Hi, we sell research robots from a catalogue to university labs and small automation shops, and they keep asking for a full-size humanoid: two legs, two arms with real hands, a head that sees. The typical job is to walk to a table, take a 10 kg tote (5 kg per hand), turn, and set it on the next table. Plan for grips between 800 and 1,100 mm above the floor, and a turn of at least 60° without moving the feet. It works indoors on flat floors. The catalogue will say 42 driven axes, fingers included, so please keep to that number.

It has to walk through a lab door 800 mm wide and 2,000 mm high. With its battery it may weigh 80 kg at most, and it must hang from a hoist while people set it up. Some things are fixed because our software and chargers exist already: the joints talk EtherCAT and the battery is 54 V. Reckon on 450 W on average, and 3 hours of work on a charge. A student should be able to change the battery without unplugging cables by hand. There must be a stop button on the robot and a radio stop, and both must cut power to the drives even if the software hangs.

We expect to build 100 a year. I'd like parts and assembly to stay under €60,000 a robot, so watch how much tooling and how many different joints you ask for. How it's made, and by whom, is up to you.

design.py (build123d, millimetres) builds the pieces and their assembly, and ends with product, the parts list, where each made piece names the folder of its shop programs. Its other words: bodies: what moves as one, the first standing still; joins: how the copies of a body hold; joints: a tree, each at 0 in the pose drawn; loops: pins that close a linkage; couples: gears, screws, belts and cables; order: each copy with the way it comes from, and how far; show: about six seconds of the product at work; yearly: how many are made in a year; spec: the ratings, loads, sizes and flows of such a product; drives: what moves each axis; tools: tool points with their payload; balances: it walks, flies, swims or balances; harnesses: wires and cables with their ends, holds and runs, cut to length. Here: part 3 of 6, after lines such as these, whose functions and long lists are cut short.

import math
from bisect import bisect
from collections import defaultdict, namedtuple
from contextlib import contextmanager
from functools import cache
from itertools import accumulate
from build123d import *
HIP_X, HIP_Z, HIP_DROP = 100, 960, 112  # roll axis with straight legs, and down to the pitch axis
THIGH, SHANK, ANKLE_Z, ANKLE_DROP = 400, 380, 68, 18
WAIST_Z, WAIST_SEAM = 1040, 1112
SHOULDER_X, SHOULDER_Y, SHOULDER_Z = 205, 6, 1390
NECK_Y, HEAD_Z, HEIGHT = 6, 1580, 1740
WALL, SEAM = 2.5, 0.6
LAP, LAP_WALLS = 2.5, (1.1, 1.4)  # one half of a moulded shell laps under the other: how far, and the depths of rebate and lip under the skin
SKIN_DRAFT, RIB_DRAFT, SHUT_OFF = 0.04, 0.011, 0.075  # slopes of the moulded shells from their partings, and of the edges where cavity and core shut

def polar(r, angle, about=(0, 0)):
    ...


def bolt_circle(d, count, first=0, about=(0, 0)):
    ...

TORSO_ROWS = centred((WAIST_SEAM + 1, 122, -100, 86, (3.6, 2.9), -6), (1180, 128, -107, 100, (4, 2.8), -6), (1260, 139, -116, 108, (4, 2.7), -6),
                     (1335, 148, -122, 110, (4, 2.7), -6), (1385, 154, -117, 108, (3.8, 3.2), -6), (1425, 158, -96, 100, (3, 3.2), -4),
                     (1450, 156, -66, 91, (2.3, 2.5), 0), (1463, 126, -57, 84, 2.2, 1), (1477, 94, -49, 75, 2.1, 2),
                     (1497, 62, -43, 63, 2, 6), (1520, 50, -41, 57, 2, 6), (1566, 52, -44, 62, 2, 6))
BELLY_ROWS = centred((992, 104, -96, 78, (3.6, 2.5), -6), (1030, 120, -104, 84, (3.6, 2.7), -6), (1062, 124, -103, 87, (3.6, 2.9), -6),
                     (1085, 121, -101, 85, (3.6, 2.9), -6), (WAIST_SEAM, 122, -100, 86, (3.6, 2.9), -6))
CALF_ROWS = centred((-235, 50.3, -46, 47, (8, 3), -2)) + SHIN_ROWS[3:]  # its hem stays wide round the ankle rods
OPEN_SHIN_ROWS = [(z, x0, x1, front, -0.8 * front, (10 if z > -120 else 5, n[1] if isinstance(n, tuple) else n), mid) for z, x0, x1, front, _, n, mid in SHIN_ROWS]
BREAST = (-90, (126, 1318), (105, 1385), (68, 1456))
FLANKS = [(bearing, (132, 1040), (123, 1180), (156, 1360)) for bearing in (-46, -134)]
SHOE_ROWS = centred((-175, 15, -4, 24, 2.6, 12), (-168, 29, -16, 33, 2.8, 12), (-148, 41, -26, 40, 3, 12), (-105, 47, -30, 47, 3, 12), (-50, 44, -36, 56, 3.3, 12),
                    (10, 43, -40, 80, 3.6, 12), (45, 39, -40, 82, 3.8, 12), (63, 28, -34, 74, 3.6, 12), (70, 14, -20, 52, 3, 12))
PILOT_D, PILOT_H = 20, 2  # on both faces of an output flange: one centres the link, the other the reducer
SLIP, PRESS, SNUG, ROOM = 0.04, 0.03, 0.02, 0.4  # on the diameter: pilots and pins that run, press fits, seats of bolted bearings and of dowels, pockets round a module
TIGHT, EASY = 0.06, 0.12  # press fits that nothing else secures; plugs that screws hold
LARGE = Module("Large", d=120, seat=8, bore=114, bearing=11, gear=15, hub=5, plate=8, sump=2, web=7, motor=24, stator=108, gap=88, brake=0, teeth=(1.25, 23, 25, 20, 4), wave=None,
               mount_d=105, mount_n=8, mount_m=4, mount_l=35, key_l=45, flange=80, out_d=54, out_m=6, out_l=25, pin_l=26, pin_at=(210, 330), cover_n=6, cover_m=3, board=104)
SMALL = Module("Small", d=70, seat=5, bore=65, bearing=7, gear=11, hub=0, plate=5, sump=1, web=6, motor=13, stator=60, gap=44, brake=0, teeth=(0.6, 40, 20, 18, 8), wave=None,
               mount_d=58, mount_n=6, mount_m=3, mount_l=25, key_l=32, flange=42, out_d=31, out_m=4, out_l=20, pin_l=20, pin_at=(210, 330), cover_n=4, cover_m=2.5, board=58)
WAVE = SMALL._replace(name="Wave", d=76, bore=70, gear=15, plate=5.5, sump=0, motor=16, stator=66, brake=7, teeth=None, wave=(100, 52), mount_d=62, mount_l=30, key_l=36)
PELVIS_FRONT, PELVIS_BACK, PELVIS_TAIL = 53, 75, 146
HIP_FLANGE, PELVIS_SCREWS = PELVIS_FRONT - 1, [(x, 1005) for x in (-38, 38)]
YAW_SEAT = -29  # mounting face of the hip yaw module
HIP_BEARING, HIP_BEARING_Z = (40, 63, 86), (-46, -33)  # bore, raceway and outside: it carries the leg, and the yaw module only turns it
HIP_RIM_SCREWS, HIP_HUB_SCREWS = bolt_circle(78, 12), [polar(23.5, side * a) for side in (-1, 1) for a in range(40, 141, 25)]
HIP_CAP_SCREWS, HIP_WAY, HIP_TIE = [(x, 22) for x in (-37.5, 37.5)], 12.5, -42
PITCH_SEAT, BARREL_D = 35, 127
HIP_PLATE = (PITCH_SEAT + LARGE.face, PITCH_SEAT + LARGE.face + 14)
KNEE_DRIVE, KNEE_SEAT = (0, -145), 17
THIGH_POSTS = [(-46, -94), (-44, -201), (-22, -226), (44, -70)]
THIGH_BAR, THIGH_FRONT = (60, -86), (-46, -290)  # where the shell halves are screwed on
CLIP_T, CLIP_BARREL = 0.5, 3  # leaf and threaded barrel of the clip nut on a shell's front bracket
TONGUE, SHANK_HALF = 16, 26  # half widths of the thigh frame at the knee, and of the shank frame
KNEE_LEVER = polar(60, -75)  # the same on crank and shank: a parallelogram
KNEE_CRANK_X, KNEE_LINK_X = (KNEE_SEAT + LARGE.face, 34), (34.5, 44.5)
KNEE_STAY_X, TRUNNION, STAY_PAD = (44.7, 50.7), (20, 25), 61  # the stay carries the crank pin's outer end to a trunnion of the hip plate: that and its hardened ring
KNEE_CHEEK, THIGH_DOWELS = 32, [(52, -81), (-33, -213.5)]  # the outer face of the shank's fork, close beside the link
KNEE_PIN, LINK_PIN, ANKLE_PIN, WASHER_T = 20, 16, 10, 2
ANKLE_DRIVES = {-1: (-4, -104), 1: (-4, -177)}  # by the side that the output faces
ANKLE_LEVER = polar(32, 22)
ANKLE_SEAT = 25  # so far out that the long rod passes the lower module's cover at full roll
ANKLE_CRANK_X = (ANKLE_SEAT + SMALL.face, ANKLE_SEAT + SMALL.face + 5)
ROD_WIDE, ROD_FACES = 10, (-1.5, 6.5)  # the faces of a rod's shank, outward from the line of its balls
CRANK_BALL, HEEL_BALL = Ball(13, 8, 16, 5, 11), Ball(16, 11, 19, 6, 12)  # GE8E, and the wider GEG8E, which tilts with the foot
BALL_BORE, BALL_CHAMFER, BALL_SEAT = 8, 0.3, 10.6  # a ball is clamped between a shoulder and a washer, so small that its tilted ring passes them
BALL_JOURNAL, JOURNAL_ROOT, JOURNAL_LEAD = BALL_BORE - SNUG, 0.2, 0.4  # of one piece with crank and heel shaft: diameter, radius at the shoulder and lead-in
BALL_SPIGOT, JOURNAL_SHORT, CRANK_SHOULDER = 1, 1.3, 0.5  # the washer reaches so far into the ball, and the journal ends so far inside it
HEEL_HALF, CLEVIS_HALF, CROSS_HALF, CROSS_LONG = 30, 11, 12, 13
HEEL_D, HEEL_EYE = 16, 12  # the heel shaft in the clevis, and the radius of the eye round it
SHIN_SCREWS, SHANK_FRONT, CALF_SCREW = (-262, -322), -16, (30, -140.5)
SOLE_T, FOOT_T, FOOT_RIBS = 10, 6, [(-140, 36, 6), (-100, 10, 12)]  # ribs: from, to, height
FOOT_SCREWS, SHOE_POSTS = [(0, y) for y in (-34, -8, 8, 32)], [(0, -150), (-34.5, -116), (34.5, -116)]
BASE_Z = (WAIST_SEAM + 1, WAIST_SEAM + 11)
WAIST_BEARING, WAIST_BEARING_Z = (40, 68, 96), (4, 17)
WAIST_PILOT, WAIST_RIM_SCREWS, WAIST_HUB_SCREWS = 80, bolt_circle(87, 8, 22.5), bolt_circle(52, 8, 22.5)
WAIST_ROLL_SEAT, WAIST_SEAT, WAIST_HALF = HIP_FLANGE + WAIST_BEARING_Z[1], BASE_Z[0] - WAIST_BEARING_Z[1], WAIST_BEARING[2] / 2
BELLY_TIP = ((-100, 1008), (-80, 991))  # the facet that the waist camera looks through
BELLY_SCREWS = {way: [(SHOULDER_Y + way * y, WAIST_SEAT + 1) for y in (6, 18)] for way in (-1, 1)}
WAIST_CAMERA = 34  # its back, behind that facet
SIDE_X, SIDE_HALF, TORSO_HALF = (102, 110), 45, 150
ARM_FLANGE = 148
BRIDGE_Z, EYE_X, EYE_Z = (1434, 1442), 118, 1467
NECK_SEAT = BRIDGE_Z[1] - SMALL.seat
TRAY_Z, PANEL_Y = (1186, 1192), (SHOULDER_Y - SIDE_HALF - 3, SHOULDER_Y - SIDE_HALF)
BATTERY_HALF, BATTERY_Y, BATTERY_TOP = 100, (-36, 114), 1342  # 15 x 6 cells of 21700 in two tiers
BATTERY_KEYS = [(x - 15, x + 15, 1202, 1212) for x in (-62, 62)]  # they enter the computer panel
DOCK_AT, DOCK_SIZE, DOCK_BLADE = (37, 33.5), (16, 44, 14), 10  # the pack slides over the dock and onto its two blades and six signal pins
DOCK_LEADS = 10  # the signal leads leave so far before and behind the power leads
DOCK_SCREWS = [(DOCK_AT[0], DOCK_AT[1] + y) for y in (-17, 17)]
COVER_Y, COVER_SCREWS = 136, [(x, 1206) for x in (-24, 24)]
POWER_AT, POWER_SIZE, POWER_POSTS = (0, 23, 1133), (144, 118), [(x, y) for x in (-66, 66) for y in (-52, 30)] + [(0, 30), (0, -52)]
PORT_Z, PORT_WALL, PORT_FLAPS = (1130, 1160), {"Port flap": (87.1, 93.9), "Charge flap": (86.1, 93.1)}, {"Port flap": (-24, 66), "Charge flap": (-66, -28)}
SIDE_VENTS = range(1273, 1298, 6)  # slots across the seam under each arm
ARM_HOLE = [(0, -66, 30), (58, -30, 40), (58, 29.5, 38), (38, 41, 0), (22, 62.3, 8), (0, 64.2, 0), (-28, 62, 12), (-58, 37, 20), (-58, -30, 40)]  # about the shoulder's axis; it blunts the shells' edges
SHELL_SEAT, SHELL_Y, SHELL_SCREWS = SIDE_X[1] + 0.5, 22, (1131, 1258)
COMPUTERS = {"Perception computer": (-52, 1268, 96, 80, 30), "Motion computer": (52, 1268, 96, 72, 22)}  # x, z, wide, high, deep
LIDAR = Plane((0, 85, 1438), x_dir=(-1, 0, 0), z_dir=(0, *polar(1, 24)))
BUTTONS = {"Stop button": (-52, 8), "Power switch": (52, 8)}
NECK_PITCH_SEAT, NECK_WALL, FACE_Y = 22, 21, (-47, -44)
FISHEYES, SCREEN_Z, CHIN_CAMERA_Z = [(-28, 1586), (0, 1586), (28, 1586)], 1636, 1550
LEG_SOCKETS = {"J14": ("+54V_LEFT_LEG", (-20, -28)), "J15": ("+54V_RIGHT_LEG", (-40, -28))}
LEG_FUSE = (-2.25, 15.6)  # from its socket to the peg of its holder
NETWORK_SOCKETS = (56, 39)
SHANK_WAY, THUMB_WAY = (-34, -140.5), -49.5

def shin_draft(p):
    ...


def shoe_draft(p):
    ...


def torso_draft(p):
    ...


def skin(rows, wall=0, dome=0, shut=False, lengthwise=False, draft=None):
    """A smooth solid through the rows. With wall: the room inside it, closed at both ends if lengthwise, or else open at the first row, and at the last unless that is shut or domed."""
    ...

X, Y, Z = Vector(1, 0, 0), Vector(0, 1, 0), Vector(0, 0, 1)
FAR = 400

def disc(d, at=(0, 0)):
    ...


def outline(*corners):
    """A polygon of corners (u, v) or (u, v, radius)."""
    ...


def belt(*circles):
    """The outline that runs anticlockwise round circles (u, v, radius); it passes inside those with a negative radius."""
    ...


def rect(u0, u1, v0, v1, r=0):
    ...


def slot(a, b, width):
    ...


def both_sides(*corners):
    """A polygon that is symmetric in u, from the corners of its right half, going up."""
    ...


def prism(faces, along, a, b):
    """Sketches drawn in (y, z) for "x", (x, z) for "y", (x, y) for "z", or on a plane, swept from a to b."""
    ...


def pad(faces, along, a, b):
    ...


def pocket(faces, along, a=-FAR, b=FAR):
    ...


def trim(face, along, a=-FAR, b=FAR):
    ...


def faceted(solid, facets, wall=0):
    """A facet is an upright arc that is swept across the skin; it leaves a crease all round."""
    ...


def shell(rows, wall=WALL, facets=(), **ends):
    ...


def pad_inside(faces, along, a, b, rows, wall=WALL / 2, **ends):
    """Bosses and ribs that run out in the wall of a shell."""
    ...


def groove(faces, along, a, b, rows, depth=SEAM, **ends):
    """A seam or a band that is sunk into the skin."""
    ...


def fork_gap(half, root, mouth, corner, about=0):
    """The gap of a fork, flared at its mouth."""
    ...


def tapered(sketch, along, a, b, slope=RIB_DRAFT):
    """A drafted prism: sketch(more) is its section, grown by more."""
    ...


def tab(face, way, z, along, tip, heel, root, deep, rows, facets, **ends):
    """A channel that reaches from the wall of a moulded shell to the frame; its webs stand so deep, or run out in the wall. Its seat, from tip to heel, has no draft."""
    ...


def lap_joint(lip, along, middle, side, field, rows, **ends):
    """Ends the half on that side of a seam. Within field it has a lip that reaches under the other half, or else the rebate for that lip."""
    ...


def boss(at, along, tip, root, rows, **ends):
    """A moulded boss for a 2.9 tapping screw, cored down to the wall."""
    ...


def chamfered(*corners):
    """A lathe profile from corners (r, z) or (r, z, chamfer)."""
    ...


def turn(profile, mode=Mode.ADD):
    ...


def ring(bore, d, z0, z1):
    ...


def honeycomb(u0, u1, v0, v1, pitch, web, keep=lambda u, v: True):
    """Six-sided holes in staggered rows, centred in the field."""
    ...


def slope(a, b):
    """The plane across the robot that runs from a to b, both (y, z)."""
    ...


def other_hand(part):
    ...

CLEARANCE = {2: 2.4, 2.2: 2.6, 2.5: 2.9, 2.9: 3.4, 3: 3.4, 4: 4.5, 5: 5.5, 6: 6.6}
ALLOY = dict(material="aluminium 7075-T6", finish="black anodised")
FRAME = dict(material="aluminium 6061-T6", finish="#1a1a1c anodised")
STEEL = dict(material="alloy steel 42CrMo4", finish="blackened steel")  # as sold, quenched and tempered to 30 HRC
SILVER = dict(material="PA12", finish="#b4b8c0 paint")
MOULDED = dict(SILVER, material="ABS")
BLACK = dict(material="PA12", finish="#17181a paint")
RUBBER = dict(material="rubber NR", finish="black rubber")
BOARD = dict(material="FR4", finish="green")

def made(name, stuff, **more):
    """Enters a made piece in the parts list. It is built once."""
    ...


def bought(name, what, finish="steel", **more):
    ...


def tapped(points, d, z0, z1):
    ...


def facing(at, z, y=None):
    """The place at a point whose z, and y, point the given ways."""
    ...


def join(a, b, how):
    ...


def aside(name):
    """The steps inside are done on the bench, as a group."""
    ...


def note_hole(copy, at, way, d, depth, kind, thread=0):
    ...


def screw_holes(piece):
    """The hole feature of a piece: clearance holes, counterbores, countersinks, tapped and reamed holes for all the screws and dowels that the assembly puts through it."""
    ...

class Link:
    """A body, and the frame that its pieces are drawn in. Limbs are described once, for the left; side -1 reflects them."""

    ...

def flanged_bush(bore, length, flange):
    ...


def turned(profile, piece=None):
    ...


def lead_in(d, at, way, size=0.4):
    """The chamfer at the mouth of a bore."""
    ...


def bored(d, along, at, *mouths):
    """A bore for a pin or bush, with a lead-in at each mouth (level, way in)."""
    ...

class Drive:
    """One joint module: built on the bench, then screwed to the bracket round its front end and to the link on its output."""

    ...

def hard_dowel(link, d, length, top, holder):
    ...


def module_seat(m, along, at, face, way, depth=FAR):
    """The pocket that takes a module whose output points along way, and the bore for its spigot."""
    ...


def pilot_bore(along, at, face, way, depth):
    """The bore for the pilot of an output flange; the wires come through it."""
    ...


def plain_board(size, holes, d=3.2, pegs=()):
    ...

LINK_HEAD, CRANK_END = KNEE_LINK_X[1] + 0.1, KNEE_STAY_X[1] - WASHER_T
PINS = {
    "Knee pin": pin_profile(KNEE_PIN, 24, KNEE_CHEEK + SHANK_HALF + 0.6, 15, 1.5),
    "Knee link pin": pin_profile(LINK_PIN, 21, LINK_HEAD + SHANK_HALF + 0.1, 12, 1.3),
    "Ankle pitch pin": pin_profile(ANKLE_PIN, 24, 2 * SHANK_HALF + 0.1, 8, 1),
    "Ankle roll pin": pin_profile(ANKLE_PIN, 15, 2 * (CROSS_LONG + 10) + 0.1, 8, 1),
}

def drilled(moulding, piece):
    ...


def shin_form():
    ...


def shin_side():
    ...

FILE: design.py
@made("Shin shell", MOULDED)
def make_shin_shell():
    with BuildPart() as p:
        add(shin_form())
        add(skin(OPEN_SHIN_ROWS, WALL, draft=shin_draft), mode=Mode.SUBTRACT)
        trim(shin_side(), "x")
        add(tapered(lambda more: rect(-17 - more, 17 + more, -2 * SHANK, 32 - SHANK + more, 12), "y", -40, 20), mode=Mode.SUBTRACT)  # the instep rises into it
        for z in SHIN_SCREWS:
            boss((0, z), "y", SHANK_FRONT, -60, OPEN_SHIN_ROWS, draft=shin_draft)
    return p.part


@made("Calf cover left", BLACK)
def make_calf_cover_left():
    with BuildPart() as p:
        add(skin(CALF_ROWS, -1.5))
        add(skin(CALF_ROWS, 0.1), mode=Mode.SUBTRACT)
        trim(outline((5, -104), (28, -70), (99, -100), (99, -212), (30, -212, 10), (16, -232, 5), (5.5, -232)), "x")
        pocket(rect(KNEE_LINK_X[0] - 1.5, KNEE_LINK_X[1] + 1.5, -150, 0, 4), "y")  # the knee link lies in it in a squat
        pad_inside([disc(10, (x, CALF_SCREW[1])) for x in (-12, 12)], "y", ANKLE_DRIVES[1][0] + SMALL.d / 2 + 4, 90, CALF_ROWS, -0.7)
        screw_holes("Calf cover left")
    return p.part


@made("Calf cover right", BLACK)
def make_calf_cover_right():
    return other_hand(make_calf_cover_left())


def journal_profile(size, shoulder):
    """The journal for a ball, from the middle of its end down to the rim of its shoulder."""
    r, end = BALL_JOURNAL / 2, shoulder + size.wide - JOURNAL_SHORT
    return [(0, end), (r - JOURNAL_LEAD, end), (r, end - JOURNAL_LEAD), (r, shoulder, JOURNAL_ROOT), (BALL_SEAT / 2, shoulder)]


@made("Ankle crank", STEEL)
def make_ankle_crank():
    """The journal takes the rod's force; the screw in its end only keeps the ball on."""
    tip, thick = (0, math.hypot(*ANKLE_LEVER)), ANKLE_CRANK_X[1] - ANKLE_CRANK_X[0]
    with BuildPart() as p:
        pad(belt((0, 0, 21.5), (*tip, 7)), "z", 0, thick)
        revolve(Pos(*tip) * (Plane.XZ * outline(*journal_profile(CRANK_BALL, thick + CRANK_SHOULDER), (BALL_SEAT / 2, thick), (0, thick))), Axis((*tip, 0), Z))
        pilot_bore("z", (0, 0), 0, 1, thick)
        screw_holes("Ankle crank")
    return p.part


def rod_ends(side):
    """The two ball centres of an ankle rod in the shank's frame, less the lever that both share."""
    y, z = ANKLE_DRIVES[side]
    return Vector(side * (ANKLE_CRANK_X[1] + CRANK_SHOULDER + CRANK_BALL.wide / 2), y, z), Vector(side * (HEEL_HALF + HEEL_BALL.wide / 2), 0, -SHANK)


def ankle_rod(side):
    """It runs straight from the origin along -y, with +z outward. The long one would buckle at 11 kN; its drive gives 3.2 at most."""
    top, bottom = rod_ends(side)
    span, waist, (inner, outer), back = (top - bottom).length, ROD_WIDE / 2 + 20, ROD_FACES, -HEEL_BALL.ring_wide / 2
    with BuildPart() as p:
        pad(belt((0, 0, CRANK_BALL.eye), (-waist, -22, -20), (-waist, 22 - span, -20), (0, -span, HEEL_BALL.eye), (waist, 22 - span, -20), (waist, -22, -20)), "z", back, outer)
        pocket(rect(-FAR, FAR, 22 - span, -22), "z", back, inner)
        pocket(rect(-FAR, FAR, -22, FAR), "z", back, -CRANK_BALL.ring_wide / 2)
        for y, size in ((0, CRANK_BALL), (-span, HEEL_BALL)):
            pocket(disc(2 * size.eye + 2, (0, y)), "z", size.ring_wide / 2, outer)
            bored(size.ring - PRESS, "z", (0, y), (size.ring_wide / 2, -1))
    return p.part


@made("Long ankle rod", STEEL)
def make_long_ankle_rod():
    return ankle_rod(-1)


@made("Short ankle rod", STEEL)
def make_short_ankle_rod():
    return ankle_rod(1)


def ball(size):
    half = size.wide / 2
    with BuildPart() as p:
        Sphere(size.d / 2)
        trim(disc(2 * size.d), "z", -half, half)
        pocket(disc(BALL_BORE), "z")
        for way in (-1, 1):
            lead_in(BALL_BORE, Z * -half * way, Z * way, BALL_CHAMFER)
    return p.part


def ball_ring(size):
    with BuildPart() as p:
        Cylinder(size.ring / 2, size.ring_wide)
        Sphere((size.d + SLIP) / 2, mode=Mode.SUBTRACT)
    return p.part


CRANK_BEARING, HEEL_BEARING = "spherical plain bearing GE8E, 8 x 16 x 8", "spherical plain bearing GEG8E, 8 x 19 x 11"


@bought("Rod ball", CRANK_BEARING, grams=4)
def make_rod_ball():
    return ball(CRANK_BALL)


@bought("Rod ball ring", CRANK_BEARING, grams=3)
def make_rod_ball_ring():
    return ball_ring(CRANK_BALL)


@bought("Heel ball", HEEL_BEARING, grams=10)
def make_heel_ball():
    return ball(HEEL_BALL)


@bought("Heel ball ring", HEEL_BEARING, grams=4)
def make_heel_ball_ring():
    return ball_ring(HEEL_BALL)


BALL_WASHER = chamfered((0, WASHER_T), (BALL_SEAT / 2, WASHER_T), (BALL_SEAT / 2, 0), ((BALL_BORE - EASY) / 2, 0), ((BALL_BORE - EASY) / 2, -BALL_SPIGOT, 0.3), (0, -BALL_SPIGOT))


@made("Rod ball washer", STEEL)
def make_rod_ball_washer():
    """Its spigot centres it in the ball and stays clear of the journal, so that the screw clamps the ball."""
    return turned(BALL_WASHER, "Rod ball washer")


@made("Ankle cross", STEEL)
def make_ankle_cross():
    with BuildPart() as p:
        pad(outline((-CROSS_LONG, -ANKLE_DROP - 10), (CROSS_LONG, -ANKLE_DROP - 10), (CROSS_LONG, 11, 11), (-CROSS_LONG, 11, 11)), "x", -CROSS_HALF, CROSS_HALF)
        bored(ANKLE_PIN + 2, "x", (0, 0), (-CROSS_HALF, 1), (CROSS_HALF, -1))
        bored(ANKLE_PIN + 2, "y", (0, -ANKLE_DROP), (-CROSS_LONG, 1), (CROSS_LONG, -1))
    return p.part


@bought("Ankle bush", "flanged steel-backed PTFE bush 10 x 12 x 9", "bronze", grams=3)
def make_ankle_bush():
    return flanged_bush(ANKLE_PIN, 8, 18)


@made("Ankle pitch pin", dict(STEEL, finish="nickel steel"))
def make_ankle_pitch_pin():
    return turned(PINS["Ankle pitch pin"])


@made("Ankle roll pin", STEEL)
def make_ankle_roll_pin():
    return turned(PINS["Ankle roll pin"])


def heel_profile():
    """It tapers from the clevis to a ball's journal at either end, and is pressed in up to its collar."""
    r, collar = (HEEL_D + PRESS) / 2, HEEL_D / 2 + 1.5
    end = [*journal_profile(HEEL_BALL, HEEL_HALF), (BALL_SEAT / 2, HEEL_HALF - 1), (r, CLEVIS_HALF + 2)]
    return [*end, (collar, CLEVIS_HALF + 2), (collar, CLEVIS_HALF), (r, CLEVIS_HALF, JOURNAL_ROOT), *((u, -z, *root) for u, z, *root in end[::-1])]


@made("Heel shaft", STEEL)
def make_heel_shaft():
    return turned(heel_profile(), "Heel shaft")


@made("Ankle clevis", ALLOY)
def make_ankle_clevis():
    """Like all of the foot it is drawn from the floor, under the ankle."""
    base, roll, gap = SOLE_T + FOOT_T, ANKLE_Z - ANKLE_DROP, CROSS_LONG + 1
    y, z, eye = ANKLE_LEVER[0], ANKLE_Z + ANKLE_LEVER[1], HEEL_EYE
    with BuildPart() as p:
        pad(outline((-42, base), (40, base), (40, base + 18, 3), (gap + 9, base + 18, 4.5), (gap + 9, roll + 11, 4.5), (y + eye, z - 9, 8), (y + eye, z + eye, eye - 0.5), (y - 10, z + eye, eye - 0.5), (gap, roll + 14, 8),
                    (gap, base + 18, 4.5), (-gap, base + 18, 4.5), (-gap, roll + 10, 2), (-gap - 9, roll + 10, 2), (-gap - 9, base + 18, 4.5), (-42, base + 18, 3)), "x", -CLEVIS_HALF, CLEVIS_HALF)
        bored(HEEL_D, "x", (y, z), (-CLEVIS_HALF, 1), (CLEVIS_HALF, -1))
        pocket(disc(ANKLE_PIN, (0, roll)), "y")
        screw_holes("Ankle clevis")
    return p.part


@made("Foot plate", ALLOY)
def make_foot_plate():
    """Two ribs beside the clevis carry the forefoot."""
    top = SOLE_T + FOOT_T
    with BuildPart() as p:
        pad(both_sides((30, -162, 24), (42, -108, 80), (38, -50), (37, 10), (31, 59, 20)), "z", SOLE_T, top)
        for side in (-1, 1):
            for front, back, high in FOOT_RIBS:
                pad(slot((side * (CLEVIS_HALF + 3.5), front), (side * (CLEVIS_HALF + 3.5), back), 6), "z", top, top + high)
        screw_holes("Foot plate")
    return p.part


def shoe_form():
    with BuildPart() as p:
        add(skin(SHOE_ROWS, lengthwise=True, draft=shoe_draft))
        pad_inside(outline((-200, 0), (99, 0), (99, 36), (6, 36, 10), (-12, SOLE_T + 4), (-200, SOLE_T + 4)), "x", -FAR, FAR, SHOE_ROWS, -0.8, lengthwise=True, draft=shoe_draft)  # welt and heel counter
        trim(outline((-200, SOLE_T), (99, SOLE_T), (99, 64), (36, 62, 30), (0, 48, 30), (-44, 43, 60), (-120, 60), (-200, 60)), "x")  # the shin lies in its throat at full bend
    return p.part


@made("Shoe", dict(material="ABS", finish="#202022 plastic"))
def make_shoe():
    with BuildPart() as p:
        add(shoe_form())
        add(skin(SHOE_ROWS, WALL, lengthwise=True, draft=shoe_draft), mode=Mode.SUBTRACT)
        pocket(rect(-32, 32, -74.5, -20, 23), "z", 40, FAR)  # the throat's edge is blunt
        for at in SHOE_POSTS:
            boss(at, "z", SOLE_T + FOOT_T, 70, SHOE_ROWS, lengthwise=True, draft=shoe_draft)
    return p.part


@made("Sole", RUBBER)
def make_sole():
    with BuildPart() as p:
        pad(both_sides((34, -177, 36), (50, -112, 130), (45, -50, 200), (44, 14, 200), (36, 72, 28)), "z", 0, SOLE_T)
    return p.part


def swung(point, angle):
    """A point of a side view, turned about x."""
    return Vector(0, *point).rotate(Axis.X, angle)


def pin_and_clip(link, pin, clip, head, way, length, slide):
    """A headed pin that goes in along way, and its circlip, which comes from slide."""
    copy = link.put(pin, way * -(length + 6), at=facing(head, -way))
    link.put(clip, slide * 22, at=facing(Vector(head) + way * (length + 0.12), way, -slide), snap=copy)
    return copy


def build_foot(foot, cross):
    floor = foot.at(Pos(0, 0, ANKLE_DROP - ANKLE_Z))
    roll = ANKLE_Z - ANKLE_DROP
    with aside(foot.prefix + "ankle cross") as bushed:
        block = cross.put("Ankle cross")
        for side in (-1, 1):
            cross.put("Ankle bush", X * 12 * side, at=facing((side * CROSS_HALF, 0, 0), X * side), press=block)
            cross.put("Ankle bush", Y * 12 * side, at=facing((0, side * CROSS_LONG, -ANKLE_DROP), Y * side), press=block)
    with aside(foot.prefix + "foot") as group:
        plate = floor.put("Foot plate")
        clevis = floor.put("Ankle clevis", Z * 20)
        floor.screws("Flat", 6, 16, [(*at, SOLE_T) for at in FOOT_SCREWS], Z, plate, clevis, FOOT_T)
        floor.step(bushed, Z * 60)
        pin_and_clip(floor, "Ankle roll pin", "Circlip 8", (0, -CROSS_LONG - 10, roll), Y, 2 * (CROSS_LONG + 10), X)
        shoe = floor.put("Shoe", Z * 100)
        floor.screws("Tapping", 2.9, 13, [(*at, SOLE_T + 3) for at in SHOE_POSTS], Z, plate, shoe, FOOT_T - 3, sunk=3)
        floor.put("Sole", Z * -20, glue=plate)
        shaft = floor.put("Heel shaft", X * 70, at=facing((0, ANKLE_LEVER[0], ANKLE_Z + ANKLE_LEVER[1]), X), press=clevis)
    return group, shaft


def build_shank(shank):
    cross = shank.axis("ankle pitch", "ankle cross", (0, 0, -SHANK), X)
    foot = cross.axis("ankle roll", "foot", (0, 0, -ANKLE_DROP), -Y)
    lever = swung(ANKLE_LEVER, shank.posed("ankle pitch"))
    shod, heel = build_foot(foot, cross)
    drives, cranks, rods = {}, {}, {}
    for side, name, piece in ((-1, "upper", "Long ankle rod"), (1, "lower", "Short ankle rod")):
        centre = Vector(0, *ANKLE_DRIVES[side])
        top, bottom = (end + lever for end in rod_ends(side))
        cranks[side] = crank = shank.joint(f"{name} ankle crank", f"{name} ankle crank", centre, X).at(Pos(-centre))
        drives[side] = Drive(SMALL, f"{name} ankle crank", shank, crank, centre + X * side * ANKLE_SEAT, X * side, Vector(0, *SHANK_WAY) - centre, clock=lever, board="Reversed" * (side > 0))
        rod = crank.joint(f"{name} ankle rod", f"{name} ankle rod", top, X, kind="ball").at(Pos(-top))
        rod.loop(foot, bottom, X, type="ball")
        along = (top - bottom).normalized()
        flat = Y.cross(along) * side
        with aside(f"{shank.prefix}{name} ankle rod") as group:
            bar, balls = rod.put(piece, at=facing(top, flat, along)), []
            for end, holder, bearing, size in ((top, crank, "Rod ball", CRANK_BALL), (bottom, Link(foot.name, shank.frame, shank.side), "Heel ball", HEEL_BALL)):
                pair = [rod.has(bearing + " ring", facing(end, flat)), holder.has(bearing, facing(end, X))]
                rod.step(pair, flat * 12)
                join(pair[0], bar, "press")
                balls.append((holder, end + X * side * size.wide / 2))
        rods[side] = group, balls
    with aside(shank.prefix + "shank") as built:
        frame = shank.put("Shank frame")
        for side, bush in ((1, "Knee bush"), (-1, "Short knee bush")):
            shank.put(bush, X * -16 * side, Z * 50, at=facing((side * (TONGUE + 1), 0, 0), X * -side), press=frame)
        shank.step(shod, Z * -80)
        pin_and_clip(shank, "Ankle pitch pin", "Circlip 8", (SHANK_HALF, 0, -SHANK), -X, 2 * SHANK_HALF, Z)
        for drive in drives.values():
            drive.mount(frame)
        for side, drive in drives.items():
            arm = cranks[side].put("Ankle crank", X * 20 * side, at=facing((side * ANKLE_CRANK_X[0], *ANKLE_DRIVES[side]), X * side, lever))
            drive.carry(arm, ANKLE_CRANK_X[1] - ANKLE_CRANK_X[0], "Button")
            group, balls = rods[side]
            shank.step(group, X * 30 * side)
            for (holder, face), journal in zip(balls, (arm, heel)):
                washer = holder.put("Rod ball washer", X * 10 * side, at=facing(face, X * side))
                holder.screws("Flat", 4, 10, [face + X * side * WASHER_T], X * -side, washer, journal, WASHER_T + JOURNAL_SHORT)
    shank.drive("ankle pitch", drives[-1].motor, **{"with": shank.prefix + "ankle roll"})
    shank.drive("ankle roll", drives[1].motor, **{"with": shank.prefix + "ankle pitch"})
    return built, frame, drives

def build_leg(pelvis, frame):
    hip = pelvis.axis("hip roll", "hip", (HIP_X, 0, HIP_Z), -Y)
    yoke = hip.axis("hip yaw", "hip yoke", (0, 0, 0), Z)
    thigh = yoke.axis("hip pitch", "thigh", (0, 0, -HIP_DROP), X)
    shank = thigh.axis("knee", "shank", (0, 0, -THIGH), X)
    centre, lever = Vector(0, *KNEE_DRIVE), swung(KNEE_LEVER, thigh.posed("knee"))
    crank = thigh.joint("knee crank", "knee crank", centre, X)
    link = crank.joint("knee link", "knee link", lever, X)
    shank.loop(link, (0, *KNEE_LEVER), X)

    roll = Drive(LARGE, "hip roll", pelvis, hip, (HIP_X, PELVIS_FRONT + LARGE.seat, HIP_Z), -Y, -X, clock=Z)
    yaw = Drive(SMALL, "hip yaw", hip, yoke, (0, 0, YAW_SEAT), -Z, Y, clock=X)
    pitch = Drive(LARGE, "hip pitch", yoke, thigh, (PITCH_SEAT, 0, -HIP_DROP), X, Z)
    knee = Drive(LARGE, "knee crank", thigh, crank, centre + X * KNEE_SEAT, X, Y, clock=lever)
    thigh.drive("knee", knee.motor)
    lower, shank_frame, ankles = build_shank(shank)

    span = THIGH + KNEE_DRIVE[1]
    with aside(thigh.prefix + "knee link") as bushed:
        bar = link.put("Knee link", at=facing((KNEE_LINK_X[0], 0, 0), X, -Z))
        for z in (0, -span):
            link.put("Link bush", X * -14, at=facing((KNEE_LINK_X[0], 0, z), X), press=bar)

    def thigh_half(side, piece):
        seat = Vector(side * 9, *THIGH_FRONT)
        with aside(thigh.prefix + piece.lower()) as group:
            half = thigh.put(piece)
            nut = thigh.put("Clip nut", X * -16 * side, at=facing(seat, -Y, X * -side), clamp=half)
            note_hole(half, thigh.point(seat - Y * CLIP_T), thigh.way(-Y), CLEARANCE[3], WALL + 1, "clear")
        thigh.step(group, X * 90 * side)
        thigh.screws("Cap", 3, 10, [(side * 9, THIGH_BAR[0] + WALL, THIGH_BAR[1])], -Y, half, beam, WALL)
        thigh.screws("Cap", 3, 25, [seat + Y * 18], -Y, beam, nut, 18, sunk=26)

    with aside(thigh.prefix + "leg") as leg:
        beam = thigh.put("Thigh frame")
        for at in THIGH_DOWELS:
            hard_dowel(thigh.at(facing((HIP_PLATE[0], *at), X)), 6, 20, (0, 0, 8), beam)
            note_hole(beam, thigh.point((HIP_PLATE[0], *at)), thigh.way(-X), 6 - SNUG, 12, "fit")
        knee.mount(beam)
        arm = crank.put("Knee crank", X * 30, at=facing((KNEE_CRANK_X[0], 0, 0), X, lever))
        knee.carry(arm, KNEE_CRANK_X[1] - KNEE_CRANK_X[0], "Flat")
        shank.step(lower, Z * -60)
        join(pin_and_clip(thigh, "Knee pin", "Circlip 15", (KNEE_CHEEK + 0.3, 0, -THIGH), -X, KNEE_CHEEK + SHANK_HALF + 0.5, -Y), beam, "press")
        link.step(bushed, X * 30)
        with aside(thigh.prefix + "knee stay") as group:
            stay = crank.put("Knee stay", at=facing((KNEE_STAY_X[0], 0, 0), X, lever))
            crank.put("Stay bush", X * 10, at=facing((KNEE_STAY_X[0], 0, 0), X), press=stay)
        crank.step(group, X * 20)
        washer = crank.put("Knee crank washer", X * 10, at=facing(lever + X * CRANK_END, X))
        crank.screws("Flat", 3, 6, [lever + X * KNEE_STAY_X[1]], -X, washer, arm, WASHER_T)
        pin_and_clip(shank, "Knee link pin", "Circlip 12", (LINK_HEAD, *KNEE_LEVER), -X, LINK_HEAD + SHANK_HALF, Y)
        with aside(thigh.prefix + "hip plate") as group:
            plate = thigh.put("Hip plate")
            thigh.put("Trunnion ring", X * -10, at=facing(centre + X * (KNEE_STAY_X[0] + 0.5), X), press=plate)
        thigh.step(group, X * 20)
        for at in THIGH_DOWELS:
            note_hole(plate, thigh.point((HIP_PLATE[0], *at)), thigh.way(X), 6 + SNUG, 9, "fit")
        thigh.screws("Cap", 6, 16, [(HIP_PLATE[0] + 4, *at) for at in THIGH_POSTS], -X, plate, beam, 4, sunk=HIP_PLATE[1] - HIP_PLATE[0] - 4)
        for piece, at in (("Front thigh mesh", (THIGH_POSTS[0][0] - 2, THIGH_POSTS[0][1] + 1)), ("Rear thigh mesh", (12, -226))):
            thigh.screws("Button", 3, 8, [(-TONGUE - 3, *at)], X, thigh.put(piece, X * -110), beam, 3)
        shin = shank.put("Shin shell", (0, -6, 14), (0, -110, 30))
        shank.screws("Tapping", 2.9, 19, [(0, SHANK_FRONT + 10, z) for z in SHIN_SCREWS], -Y, shank_frame, shin, 10, sunk=19)
        calf = shank.put("Calf cover", Y * 80)
        shank.screws("Cap", 3, 10, [(x, ANKLE_DRIVES[1][0] + SMALL.d / 2 + 8, CALF_SCREW[1]) for x in (-12, 12)], -Y, calf, shank_frame, 4, sunk=16)
        thigh_half(-1, "Inner thigh shell")

    roll.mount(frame)
    bracket = hip.put("Hip roll bracket", Y * -20)
    roll.carry(bracket, HIP_FLANGE + HIP_BEARING[2] / 2)
    yaw.mount(bracket)
    yaw.close()
    rollers, low = [hip.has("Hip bearing outer"), yoke.has("Hip bearing inner")], HIP_BEARING_Z[0]
    hip.step(rollers, Z * -30)
    hip.screws("Cap", 3, 16, [(*at, low + 4) for at in HIP_RIM_SCREWS], Z, [], bracket, HIP_BEARING_Z[1] - low - 4)
    cradle = yoke.put("Hip yaw bracket", Z * -20, turn_over=Z)
    yaw.pin(cradle)
    yoke.screws("Cap", 4, 12, [(*at, low - 2.8) for at in HIP_HUB_SCREWS], Z, cradle, rollers[1], 2.8, sunk=11)
    pitch.mount(cradle, Z * -82, Y * -140)
    thigh.step(leg, X * LARGE.lift, Z * -200)
    pitch.carry(plate, HIP_PLATE[1] - HIP_PLATE[0])
    thigh_half(1, "Outer thigh shell")
    cap = hip.put("Hip yaw cover", Z * 90)
    hip.screws("Cap", 3, 10, [(*at, 4) for at in HIP_CAP_SCREWS], -Z, cap, bracket, 4, sunk=40)
    return dict(group=leg, roll=roll, yaw=yaw, pitch=pitch, knee=knee, upper=ankles[-1], lower=ankles[1], hip=hip, yoke=yoke, thigh=thigh, shank=shank, bracket=bracket, beam=beam, plate=plate, plated=group, shank_frame=shank_frame)


# ---------------------------------------------------------------- waist
WAIST_ROLLERS = "crossed roller bearing 40 x 96 x 13 with mounting holes, sealed, C0 21 kN"  # 710 N m static; the trunk at 45 degrees with both payloads asks 210


@bought("Waist bearing outer", WAIST_ROLLERS, "blackened steel", grams=290)
def make_waist_bearing_outer():
    (_, race, d), (low, top) = WAIST_BEARING, WAIST_BEARING_Z
    with BuildPart() as p:
        ring(race, d, low, top - 1)
        pocket(disc(WAIST_PILOT), "z", low, low + 1.5)
        pocket([disc(CLEARANCE[4], at) for at in WAIST_RIM_SCREWS], "z")
        pocket([disc(7.5, at) for at in WAIST_RIM_SCREWS], "z", low + 5, top)
    return p.part


@bought("Waist bearing inner", WAIST_ROLLERS, grams=180, threads=tapped(WAIST_HUB_SCREWS, 4, WAIST_BEARING_Z[1], WAVE.face + 0.5))
def make_waist_bearing_inner():
    with BuildPart() as p:
        ring(WAIST_BEARING[0], WAIST_BEARING[1] - SLIP, WAVE.face + 0.5, WAIST_BEARING_Z[1])
        pocket([disc(4, at) for at in WAIST_HUB_SCREWS], "z")
    return p.part


def waist_boss(module):
    """It stands in a waist bearing and takes the dowels of the module at that place."""
    plane, face = Plane(module), WAVE.face + 0.2
    pad(disc(WAIST_BEARING[0] - SLIP), plane, face, WAIST_BEARING_Z[1])
    pocket(disc(PILOT_D + 1), plane, 0, WAIST_BEARING_Z[1] + 14)
    pocket([disc(7.5, at) for at in WAVE.out_holes], plane, 0, WAVE.face + 4.5)  # over the heads of the flange's screws
    lead_in(PILOT_D + 1, plane.offset(face).origin, plane.z_dir)


@made("Waist bracket", ALLOY)
def make_waist_bracket():
    top, low, wall = WAIST_SEAT + WAIST_BEARING_Z[0], WAIST_SEAT - 18, HIP_FLANGE - 13
    with BuildPart() as p:
        pad(both_sides((WAIST_HALF, -WAIST_HALF, 30), (WAIST_HALF, HIP_FLANGE, 10)), "z", low, top)
        pad(disc(WAIST_PILOT - SLIP), "z", top, WAIST_SEAT + WAVE.seat)
        pad(belt((0, WAIST_Z, 32), (32, low, 0), (-32, low, 0)), "y", wall, HIP_FLANGE)
        waist_boss(facing((0, WAIST_ROLL_SEAT, WAIST_Z), -Y, -Z))
        module_seat(WAVE, "z", (0, 0), WAIST_SEAT, 1)
        pocket(slot((0, WAIST_Z), (0, WAIST_Z - 9), 17), "y", wall, HIP_FLANGE - 1)  # the wires bend down to the yaw module's socket
        screw_holes("Waist bracket")
    return p.part


@cache
def belly_skin():
    tip = slope(*BELLY_TIP)
    with BuildPart() as p:
        shell(BELLY_ROWS, facets=FLANKS, draft=torso_draft)
        pad_inside(rect(-60, 60, -10, 27), tip, -1, WALL, BELLY_ROWS, draft=torso_draft)
        trim(both_sides((42, 993, 10), (90, 1050, 50), (140, 1062), (140, 1120)), "y")
        pad_inside(rect(-90, 90, -22, 21), tip, WAIST_CAMERA, WAIST_CAMERA + 3, BELLY_ROWS, draft=torso_draft)
        trim(both_sides((42, 993, 10), (90, 1050, 50), (140, 1062), (140, 1120)), "y")
        pocket(rect(-FAR, FAR, -60, 60), tip, -40, 0)
        pocket(slot((-36, 12), (36, 12), 8), tip, -1, WALL + 1)
        pocket(slot((-7, 1026), (7, 1026), 1.6), "y", -FAR, -99)
        hem = prism((both_sides((40, 1012, 10), (85, 1060, 50), (140, 1073), (140, 1120)) - both_sides((40.6, 1013.5, 10), (84, 1061.2, 50), (141, 1074.7), (141, 1121))).faces(), "y", -FAR, 0)[0]
        add(hem.cut(faceted(skin(BELLY_ROWS, SEAM, draft=torso_draft), FLANKS, SEAM)).solids(), mode=Mode.SUBTRACT)  # sets off the band along the lower edge
        pocket(slot((-4, 12), (4, 12), 10), tip, WAIST_CAMERA - 1, WAIST_CAMERA + 4)
        pocket(outline((10, 980), (200, 980), (200, 1080), (52, 1080, 30), (10, 1050)), "x")
        pocket(disc(106, (0, WAIST_Z)), "y", 0, FAR)
        groove(rect(-SEAM / 2, SEAM / 2, 60, FAR), "z", WAIST_Z, WAIST_SEAM + 0.5, BELLY_ROWS, draft=torso_draft)
    return p.part


def belly_half(way, piece):
    with BuildPart() as p:
        add(belly_skin())
        trim(rect(-FAR, FAR, *sorted((SHOULDER_Y + way * SEAM / 2, way * FAR))), "z", 0, HEIGHT)
        for side in (-1, 1):
            pad_inside(slot(*BELLY_SCREWS[way], 10), "x", *sorted((side * WAIST_HALF, side * 140)), BELLY_ROWS, draft=torso_draft)
        screw_holes(piece)
    return p.part


@made("Belly shell", SILVER)
def make_belly_shell():
    return belly_half(-1, "Belly shell")


@made("Rear waist shell", SILVER)
def make_rear_waist_shell():
    return belly_half(1, "Rear waist shell")


@bought("Depth camera", "RGB-D camera 90 x 25 x 25, USB, 5 V 2 W", "black plastic", grams=72, threads=tapped([(-22.5, 0), (22.5, 0)], 3, 0, 4))
def make_depth_camera():
    with BuildPart() as p:
        pad(slot((-32.5, 0), (32.5, 0), 25), "z", 0, 25)
        pocket([disc(7, (x, 0)) for x in (-32, -17, -4, 32)], "z", 24, 25)
        screw_holes("Depth camera")  # two M3, 45 apart
    return p.part


# ---------------------------------------------------------------- torso
@made("Torso base", ALLOY)
def make_torso_base():
    low, top = BASE_Z
    with BuildPart() as p:
        pad(both_sides((SIDE_X[1] + 1.5, PANEL_Y[1], 3), (SIDE_X[1] + 1.5, SHOULDER_Y + SIDE_HALF, 3), (76, 60, 10)), "z", low, top)
        pocket([rect(*sorted((side * 34, side * 95)), -20, 43, 7) for side in (-1, 1)], "z", low + 3, top)
        pad([disc(7, (x, y + POWER_AT[1])) for x, y in POWER_POSTS], "z", top, POWER_AT[2])
        waist_boss(facing((0, 0, WAIST_SEAT), Z, Y))
        screw_holes("Torso base")
    return p.part


@made("Torso side", FRAME)
def make_torso_side():
    """Drawn about the shoulder's y. The barrel at its top holds the shoulder pitch module."""
    barrel, top, half = WAVE.d / 2 + 4.5, BRIDGE_Z[0], SIDE_HALF
    with BuildPart() as p:
        pad(both_sides((half, BASE_Z[1]), (half, 1340, 20), (30, SHOULDER_Z)), "x", *SIDE_X)
        pad(belt((0, SHOULDER_Z, barrel), (15, top - 4, 4), (-15, top - 4, 4)), "x", SIDE_X[0], ARM_FLANGE - 1)
        pad(both_sides((half, 1300), (half, SHOULDER_Z + 14, 20), (19, top, 6)), "x", *SIDE_X)
        pad([disc(10, (y, z)) for y in (-SHELL_Y, SHELL_Y) for z in SHELL_SCREWS], "x", SIDE_X[1], SHELL_SEAT)
        module_seat(WAVE, "x", (0, SHOULDER_Z), ARM_FLANGE - WAVE.face, 1)
        pocket([rect(-30, 30, a, b, 8) for a, b in ((1142, 1178), (1200, 1250), (1266, 1330))], "x")
        screw_holes("Torso side")
    return p.part


@made("Shoulder bridge", ALLOY)
def make_shoulder_bridge():
    y = SHOULDER_Y
    with BuildPart() as p:
        pad(both_sides((32, NECK_Y - 40, 20), (70, y - 19, 30), (139, y - 19, 4), (139, y + 19, 4), (70, y + 19, 30), (32, NECK_Y + 33, 20)), "z", *BRIDGE_Z)
        pad([disc(18, (x, y)) for x in (-EYE_X, EYE_X)], "z", BRIDGE_Z[1], EYE_Z)
        module_seat(SMALL, "z", (0, NECK_Y), NECK_SEAT, 1)
        screw_holes("Shoulder bridge")
    return p.part


@bought("Lifting eye", "eye bolt DIN 580 M8", "stainless steel", grams=50, threads=[{"male": True, "d": 8, "pitch": 1.25, "from": [0, 0, 0], "to": [0, 0, -13]}])
def make_lifting_eye():
    with BuildPart() as p:
        turn([(0, -13), (4, -13), (4, 0), (10, 0), (10, 2), (6.5, 7), (0, 7)])
        with Locations((0, 0, 18)):
            Torus(14, 4, rotation=(90, 0, 0))
    return p.part


@made("Battery tray", FRAME)
def make_battery_tray():
    with BuildPart() as p:
        pad(both_sides((SIDE_X[0], PANEL_Y[1] + 1, 3), (SIDE_X[0], 54, 3), (64, BATTERY_Y[1] - 3, 6)), "z", *TRAY_Z)
        x, y = DOCK_AT
        pocket([rect(-84, -24, -24, 52, 10), rect(52, 84, -24, 52, 10), rect(x - 7, x + 7, y - DOCK_LEADS - 2.5, y + DOCK_LEADS + 2.5, 3)], "z", *TRAY_Z)
        screw_holes("Battery tray")
    return p.part


@made("Computer panel", FRAME)
def make_computer_panel():
    with BuildPart() as p:
        pad(rect(-SIDE_X[1], SIDE_X[1], BASE_Z[1] + 3, 1332, 4), "y", *PANEL_Y)
        pocket([rect(*sorted((side * 32, side * 92)), 1140, 1182, 8) for side in (-1, 1)], "y")
        pocket([rect(x0 - 1, x1 + 1, z0 - 0.4, z1 + 0.4, 2) for x0, x1, z0, z1 in BATTERY_KEYS], "y")
        screw_holes("Computer panel")
    return p.part


@bought("Battery", "lithium-ion battery pack 54 V 31.5 Ah, 1700 Wh, with protection, 60 A fuse, thermistor, and a gauge that reports cells, charge and warnings on CAN", "dark grey paint", grams=9400,
        threads=[{"male": False, "d": 3, "pitch": 0.5, "from": [x, BATTERY_Y[1], z], "to": [x, BATTERY_Y[1] - 7, z]} for x, z in COVER_SCREWS])
def make_battery():
    with BuildPart() as p:
        pad(rect(-BATTERY_HALF, BATTERY_HALF, TRAY_Z[1], BATTERY_TOP, 12), "y", *BATTERY_Y)
        pad(rect(-56, 56, TRAY_Z[0] - 1, TRAY_Z[1] + 4, 2), "y", BATTERY_Y[1] - 3, BATTERY_Y[1])
        pad([rect(*key, 2) for key in BATTERY_KEYS], "y", PANEL_Y[0], BATTERY_Y[0])
        chamfer(p.edges().group_by(Axis.Y)[0], 1)
        (x, y), (wide, long, high) = DOCK_AT, DOCK_SIZE
        pocket(fork_gap(wide / 2 + 0.5, y + long / 2 + 0.5, BATTERY_Y[0], 0, x), "z", TRAY_Z[1], TRAY_Z[1] + high + 0.5)
        pocket(dock_blades(), "y", y, y + long / 2 + DOCK_BLADE + 1)
        pocket(rect(-45, 45, 1296, 1320, 6), "y", BATTERY_Y[1] - 16, FAR)  # the grip
        pocket(rect(-45, 45, 1296, 1332, 6), "y", BATTERY_Y[1] - 16, BATTERY_Y[1] - 3)
        screw_holes("Battery")
    return p.part


def dock_blades():
    return [rect(DOCK_AT[0] + u - 0.75, DOCK_AT[0] + u + 0.75, TRAY_Z[1] + 2, TRAY_Z[1] + DOCK_SIZE[2] - 2) for u in (-5.5, 5.5)] + [
        disc(0.8, (DOCK_AT[0] + u, TRAY_Z[1] + DOCK_SIZE[2] / 2 + v)) for u in (-1.25, 1.25) for v in (-2.5, 0, 2.5)]


@bought("Battery dock", "blind-mate blade connector, two poles of 80 V 70 A and six signal pins, with leads", "black plastic", grams=30, threads=tapped(DOCK_SCREWS, 3, TRAY_Z[1], TRAY_Z[1] + 7))
def make_battery_dock():
    (x, y), (wide, long, high) = DOCK_AT, DOCK_SIZE
    with BuildPart() as p:
        pad(rect(x - wide / 2, x + wide / 2, y - long / 2, y + long / 2, 2), "z", TRAY_Z[1], TRAY_Z[1] + high)
        pad(dock_blades(), "y", y, y + long / 2 + DOCK_BLADE)
        screw_holes("Battery dock")
    return p.part


def computer_holes(name):
    _, _, wide, high, _ = COMPUTERS[name]
    return [(u * (wide / 2 - 5), v * (high / 2 - 5)) for u in (-1, 1) for v in (-1, 1)]


FAN_SCREWS = [(-20, -20), (20, 20)]


def computer(name):
    _, _, wide, high, deep = COMPUTERS[name]
    with BuildPart() as p:
        pad(rect(-wide / 2, wide / 2, -high / 2, high / 2, 3), "z", 0, 14)
        pad([rect(x - 1, x + 1, -28, 28) for x in range(-15, 16, 5)] + [rect(x - 3, x + 3, -28, 28) for x in (-20, 20)], "z", 14, deep)
        screw_holes(name)
    return p.part


def computer_threads(name):
    return tapped(computer_holes(name), 3, 0, 6) + tapped(FAN_SCREWS, 3, COMPUTERS[name][4], COMPUTERS[name][4] - 7)


@bought("Perception computer", "8-core computer with 1024-core GPU, 16 GB, carrier and heat sink, 12 V 25 W", "aluminium", grams=320, threads=computer_threads("Perception computer"))
def make_perception_computer():
    return computer("Perception computer")


@bought("Motion computer", "8-core EtherCAT master computer, 8 GB, Wi-Fi 6, with heat sink, 12 V 15 W", "aluminium", grams=220, threads=computer_threads("Motion computer"))
def make_motion_computer():
    return computer("Motion computer")


@bought("Fan", "fan 50 x 50 x 10, 12 V 1.5 W", "black plastic", grams=20)
def make_fan():
    with BuildPart() as p:
        pad(rect(-25, 25, -25, 25, 4), "z", 0, 10)
        pocket([disc(47), *(disc(3.4, (x, y)) for x in (-20, 20) for y in (-20, 20))], "z")
        pad([disc(22), *(rect(-3, 3, 8, 24).rotate(Axis.Z, 360 * k / 7) for k in range(7))], "z", 1, 9)
    return p.part


@bought("Speaker", "boxed speaker 50 x 36, 8 ohm 3 W", "black plastic", grams=40, threads=tapped([(-20, 0), (20, 0)], 3, 0, 6))
def make_speaker():
    with BuildPart() as p:
        pad(rect(-25, 25, -18, 18, 4), "z", 0, 18)
        pocket(disc(30), "z", 16, 18)
        screw_holes("Speaker")
    return p.part


@made("Power board", BOARD)
def make_power_board():
    with BuildPart() as p:
        pegs = [(x + u, POWER_SIZE[1] / 2 - 7.65) for x in NETWORK_SOCKETS for u in (-5.7, 5.7)] + [(x + LEG_FUSE[0], y + LEG_FUSE[1]) for _, (x, y) in LEG_SOCKETS.values()]
        add(plain_board(POWER_SIZE, POWER_POSTS, pegs=pegs))
        pocket(disc(16, (0, -POWER_AT[1])), "z")
    return p.part


def collar_plan(more=0):
    return both_sides((56 + more, -84 - more, 22), (101 + more, -28, 30), (103 + more, SHOULDER_Y), (101 + more, 44, 40), (48 + more, 125 + more))


def collar_room(more=0):
    nape = both_sides((40 + more, 1385 + SEAM - more, 50), (130 + more, 1455 - more), (130 + more, 1600))
    return prism(collar_plan(more), "z", 1380, 1600)[0] & prism(nape, "y", -FAR, FAR)[0]


@cache
def torso_skin():
    with BuildPart() as room:
        add(faceted(skin(TORSO_ROWS, WALL, draft=torso_draft), FLANKS, 1.1 * WALL))
        fillet(room.faces().filter_by(GeomType.CYLINDER).edges(), 10)  # the brackets cross these creases
    with BuildPart() as p:
        add(faceted(skin(TORSO_ROWS, draft=torso_draft), [BREAST, *FLANKS]))
        add(faceted(room.part, [BREAST], 1.1 * WALL), mode=Mode.SUBTRACT)
    return p.part


def torso_room(side, past=0):
    """The half in front of (-1) or behind (1) the shoulders."""
    section = lambda more: rect(more - TORSO_HALF, TORSO_HALF - more, BASE_Z[0] + more - 0.5, HEIGHT)
    return tapered(lambda more: section(more - 0.009 * past), "y", SHOULDER_Y + side * (SEAM / 2 - past), side * 130, 0.009)


def back_recesses():
    """A framed square between the shoulder blades, and a hollow for a finger at each end of the ports."""
    square = prism(rect(-9, 9, 1361, 1379, 2), "y", 106.5, FAR)[0] - prism(rect(-5, 5, 1365, 1375, 1), "y", 106.5, 107.5)[0]
    hollows = [rect(x - 8, x + 8, PORT_Z[1] - 18, PORT_Z[1] - 3, 3) for x in (PORT_FLAPS["Charge flap"][0], PORT_FLAPS["Port flap"][1])]
    return [square, *(solid - skin(TORSO_ROWS, 1.2, draft=torso_draft) for solid in prism(hollows, "y", 40, FAR))]


def torso_openings(side):
    """The vents and arm holes. They are blocks of the core too, on whose leaning faces the cavity shuts."""
    near, far, blocks = SHOULDER_Y - side * (LAP + 2), SHOULDER_Y + side * 70, []
    vents = [outline(*((SHOULDER_Y + side * y, z + v) for y, v in ((-1, -1.4), (12, -0.8), (12, 0.8), (-1, 1.4)))) for z in SIDE_VENTS]
    for holes, out in ((vents, TORSO_HALF - 3), ([outline(*((SHOULDER_Y + y, SHOULDER_Z + z, r) for y, z, r in ARM_HOLE))], TORSO_HALF + 6)):
        plan = both_sides((out, near), (out - SHUT_OFF * abs(far - near), far))
        blocks += [hole & prism(plan, "z", 0, HEIGHT)[0] for span in ((-170, -130), (130, 170)) for hole in prism(holes, "x", *span)]
    return blocks


def eye_holes():
    return prism([disc(21.5, (x, SHOULDER_Y)) for x in (-EYE_X, EYE_X)], "z", BRIDGE_Z[1], 1600)


def torso_form(side):
    return (faceted(skin(TORSO_ROWS, draft=torso_draft), [BREAST, *FLANKS]) & torso_room(side)) - back_recesses() + torso_openings(side)


def torso_shell(side):
    add(torso_skin())
    add(torso_room(side, (LAP + 1) * (side > 0)), mode=Mode.INTERSECT)
    lap_joint(side > 0, "y", SHOULDER_Y, side, lambda more: rect(-FAR, FAR, BASE_Z[0] + 4 - more, SIDE_VENTS[0] - 5 + more), TORSO_ROWS, draft=torso_draft)
    add(collar_room(SEAM), mode=Mode.SUBTRACT)
    add(eye_holes(), mode=Mode.SUBTRACT)
    for hand in (-1, 1):
        for z in SHELL_SCREWS:
            tab(hand * SHELL_SEAT, hand, z, "y", *(SHOULDER_Y + side * y for y in (SHELL_Y - 5, SHELL_Y + 5, 130)), 40, TORSO_ROWS, FLANKS, draft=torso_draft)
    add(torso_openings(side), mode=Mode.SUBTRACT)


def chest_moulding():
    with BuildPart() as p:
        torso_shell(-1)
        pocket(both_sides((119, SHOULDER_Y - 20), (121.6, SHOULDER_Y)), "z", WAIST_SEAM, BASE_Z[0] + 3)  # the hem's inner edge leans at the seam, for the mould to shut on
    return p.part


def chest_shut_offs():
    """On top, the skin runs along the pull at the seam: there the core stands proud in the openings for collar and lifting eyes."""
    room = tapered(lambda more: rect(-FAR, FAR, SHOULDER_Z, 1490 - more), "y", SHOULDER_Y, -100, SHUT_OFF)
    return [opening & room for opening in (collar_room(SEAM), *eye_holes())]


@made("Chest shell", MOULDED)
def make_chest_shell():
    return drilled(chest_moulding(), "Chest shell")


def back_moulding():
    with BuildPart() as p:
        torso_shell(1)
        add(tapered(lambda more: rect(-BATTERY_HALF - 2 - more, BATTERY_HALF + 2 + more, TRAY_Z[0] - 3 - more, BATTERY_TOP + 2 + more, 12), "y", COVER_Y, 40), mode=Mode.SUBTRACT)
        pocket([rect(*span, *PORT_Z, 2) for span in PORT_FLAPS.values()], "y", 40, FAR)
        pad_inside(rect(-11, 11, 1359, 1381), "y", 104.3, FAR, TORSO_ROWS, draft=torso_draft)
        add(back_recesses(), mode=Mode.SUBTRACT)
    return p.part


@made("Back shell", MOULDED)
def make_back_shell():
    return drilled(back_moulding(), "Back shell")


def flap(name):
    """Its lip lies on the back shell. Two barbs on springy arms snap in behind the wall."""
    (x0, x1), (z0, z1) = PORT_FLAPS[name], PORT_Z
    edge = lambda more: rect(x0 - more, x1 + more, z0 - more, z1 + more, 2 + more)
    middle = (x0 + x1) / 2
    along = lambda *ends: sorted(middle - math.copysign(1, middle) * end for end in ends)
    with BuildPart() as p:
        pad_inside(edge(1.5), "y", 40, FAR, TORSO_ROWS, -1.2, draft=torso_draft)
        add(skin(TORSO_ROWS, WALL, draft=torso_draft), mode=Mode.SUBTRACT)
        add(skin(TORSO_ROWS, -0.05, draft=torso_draft).cut(*prism(edge(-0.3), "y", 40, FAR)), mode=Mode.SUBTRACT)
        pocket(disc(8, (middle + math.copysign(11, middle), z0 - 2)), "y")  # for a fingernail
        for y, z, way in zip(PORT_WALL[name], PORT_Z, (-1, 1)):
            arm = sorted((z - 0.3 * way, z - 2.4 * way))
            pocket(rect(y - 5, y + 1, *sorted((z, z - 3.6 * way))), "x", *along(-3.6, 13))
            pad(rect(y - 4.5, y + 2, *arm), "x", *along(13, 16))
            pad(rect(y - 4.5, y + 0.2, *arm), "x", *along(-3, 13))
            pad(outline((y + 0.2, z - 0.3 * way), (y - 0.7, z + 0.7 * way), (y - 4.5, z - 0.3 * way)), "x", *along(-3, 3))
    return p.part


@made("Port flap", SILVER)
def make_port_flap():
    return flap("Port flap")


@made("Charge flap", SILVER)
def make_charge_flap():
    return flap("Charge flap")


@made("Battery cover", SILVER)
def make_battery_cover():
    half, low, top = BATTERY_HALF + 6, TRAY_Z[0] - 8, BATTERY_TOP + 7
    with BuildPart() as p:
        pad(rect(-half, half, low, top, 16), "y", 60, COVER_Y)
        fillet(p.edges().group_by(Axis.Y)[-1], 6)
        add(skin(TORSO_ROWS, -0.4, draft=torso_draft), mode=Mode.SUBTRACT)
        pocket(rect(3.5 - half, half - 3.5, low + 3.5, top - 3.5, 12.5), "y", 0, COVER_Y - WALL)
        pocket(honeycomb(-90, 90, 1200, 1330, 12, 2.5, lambda u, v: abs(u) > 38 - (v - 1200) * 0.7 or v > 1230), "y")
        pocket(slot((-8, 1200), (8, 1200), 9), "y")
        pad([disc(10, at) for at in COVER_SCREWS], "y", BATTERY_Y[1], COVER_Y - 1)
        screw_holes("Battery cover")
    return p.part

@made("Collar", dict(BLACK, finish="#1c1c1c plastic"))
def make_collar():
    with BuildPart() as p:
        add(torso_skin())
        add(collar_room(), mode=Mode.INTERSECT)
        pocket(outline((-90, 1420.5), (-78, 1420.5), (-78, 1432.5)), "x")  # the bib's edge is blunt under the chest shell's
        groove(rect(-110, 110, SHOULDER_Y - SEAM / 2, SHOULDER_Y + SEAM / 2), "z", 1460, 1560, TORSO_ROWS, draft=torso_draft)  # the shoulder seam runs on up the neck
        pocket(outline((-90, 1501), (-42, 1505, 10), (4, 1543, 40), (90, 1562), (90, 1600), (-90, 1600)), "x")
        pad_inside([slot((side * 60, SHOULDER_Y), (side * 63, SHOULDER_Y), 9) for side in (-1, 1)], "z", BRIDGE_Z[1], 1510, TORSO_ROWS, draft=torso_draft)
        pad_inside([rect(*sorted((side * 32.5, side * 36.5)), 8, 32) for side in (-1, 1)], LIDAR, -26, 20, TORSO_ROWS, draft=torso_draft)
        panel = prism(both_sides((34, -31, 30), (70, 2, 14), (62, 26, 10)), LIDAR, -25, 30)[0]
        add(panel.intersect(skin(TORSO_ROWS, -1, draft=torso_draft)).solids()[0].cut(skin(TORSO_ROWS, WALL / 2, draft=torso_draft)).solids())
        pad([disc(24, at) for at in BUTTONS.values()], LIDAR, -2, 7)
        pocket([disc(22.5, at) for at in BUTTONS.values()], LIDAR, -12, -2)
        pocket([disc(22.5, at) for at in BUTTONS.values()], LIDAR, 7, 30)
        pocket([disc(50), *(disc(12.4, at) for at in BUTTONS.values())], LIDAR, -10, 30)
        pocket([slot(*((side * u, v + 34) for u, v in (polar(r + 0.1 * a, a - 90) for r in (70, 77))), 2.2) for side in (-1, 1) for a in range(14, 67, 4)], LIDAR, -30, 30)  # vents
        screw_holes("Collar")
    return p.part


@bought("Lidar", "360 degree lidar 65 x 65 x 60, 12 V 6.5 W", "black plastic", grams=265,
        threads=[{"male": False, "d": 3, "pitch": 0.5, "from": [side * 32.5, 26, -18], "to": [side * 27.5, 26, -18]} for side in (-1, 1)])
def make_lidar():
    with BuildPart() as p:
        pad(rect(-32.5, 32.5, -32.5, 32.5, 4), "z", -39, 0)
        turn([(0, 0), (24, 0), (24, 21, 15), (0, 21)])
        screw_holes("Lidar")
    return p.part


BUTTON_THREAD = [{"male": True, "d": 12, "pitch": 1, "from": [0, 0, 0], "to": [0, 0, -14]}]


@bought("Stop button", "latching emergency stop button M12, two NC contacts, 60 V 1 A", "red plastic", grams=14, threads=BUTTON_THREAD)
def make_stop_button():
    return turned([(0, -20), (5, -20), (5, -14), (6, -14), (6, 0), (8, 0), (8, 2), (4, 2), (4, 4), (10, 4), (10, 8, 3), (0, 8)])


@bought("Power switch", "latching push switch M12, 60 V 1 A", "stainless steel", grams=12, threads=BUTTON_THREAD)
def make_power_switch():
    return turned([(0, -20), (5, -20), (5, -14), (6, -14), (6, 0), (9, 0), (8, 2), (5, 2), (5, 3), (0, 3)])


@bought("Switch nut", "panel nut M12 x 1", grams=2, threads=[{"male": False, "d": 12, "pitch": 1, "from": [0, 0, 0], "to": [0, 0, 3]}])
def make_switch_nut():
    with BuildPart() as p:
        pad(outline(*bolt_circle(17, 6, 30)), "z", 0, 3)
        pocket(disc(12), "z")
    return p.part


# ---------------------------------------------------------------- neck and head
@made("Neck bracket", ALLOY)
def make_neck_bracket():
    """Drawn about the neck's y."""
    foot, out = NECK_SEAT + SMALL.face, NECK_PITCH_SEAT + SMALL.seat
    with BuildPart() as p:
        pad(belt((0, 0, 22), (NECK_WALL, -16.2, -4.2), (out, -12, 0), (out, 12, 0), (NECK_WALL, 16.2, -4.2)), "z", foot, foot + 8)
        pad(belt((-12, foot + 8, 0), (12, foot + 8, 0), (42, HEAD_Z - 52, -30), (0, HEAD_Z, SMALL.d / 2), (-42, HEAD_Z - 52, -30)), "x", NECK_WALL, out)
        module_seat(SMALL, "x", (0, HEAD_Z), NECK_PITCH_SEAT, 1)
        pilot_bore("z", (0, 0), foot, 1, 8)
        screw_holes("Neck bracket")
    return p.part


@made("Head carrier", FRAME)
def make_head_carrier():
    x = NECK_PITCH_SEAT + SMALL.face
    with BuildPart() as p:
        pad(belt((NECK_Y, HEAD_Z, 23), (FACE_Y[1] + 12, 1656, 4), (FACE_Y[1], 1660, 0), (FACE_Y[1], 1598, 0)), "x", x, x + 7)
        pocket(outline((-33, 1602, 4), (-4, 1610, 4), (-33, 1646, 4)), "x")
        pilot_bore("x", (NECK_Y, HEAD_Z), x, 1, 7)
        screw_holes("Head carrier")
    return p.part


@made("Face plate", FRAME)
def make_face_plate():
    with BuildPart() as p:
        pad(both_sides((32, 1542, 4), (54, 1596, 10), (54, 1676, 5)), "y", *FACE_Y)
        pocket(rect(-8, 8, SCREEN_Z - 15, SCREEN_Z - 3, 3), "y")
        screw_holes("Face plate")
    return p.part


@bought("Fisheye camera", "fisheye camera module 20 x 20, 5 V 0.4 W", "dark grey plastic", grams=14, threads=tapped([(0, 0)], 3, 0, 6))
def make_fisheye_camera():
    with BuildPart() as p:
        pad(rect(-10, 10, -10, 10, 2), "z", 0, 20)
        turn([(0, 20), (7, 20), (7, 32), (10, 32), (10, 37), (6, 37), (6, 40, 2.5), (0, 40)])
        screw_holes("Fisheye camera")
    return p.part
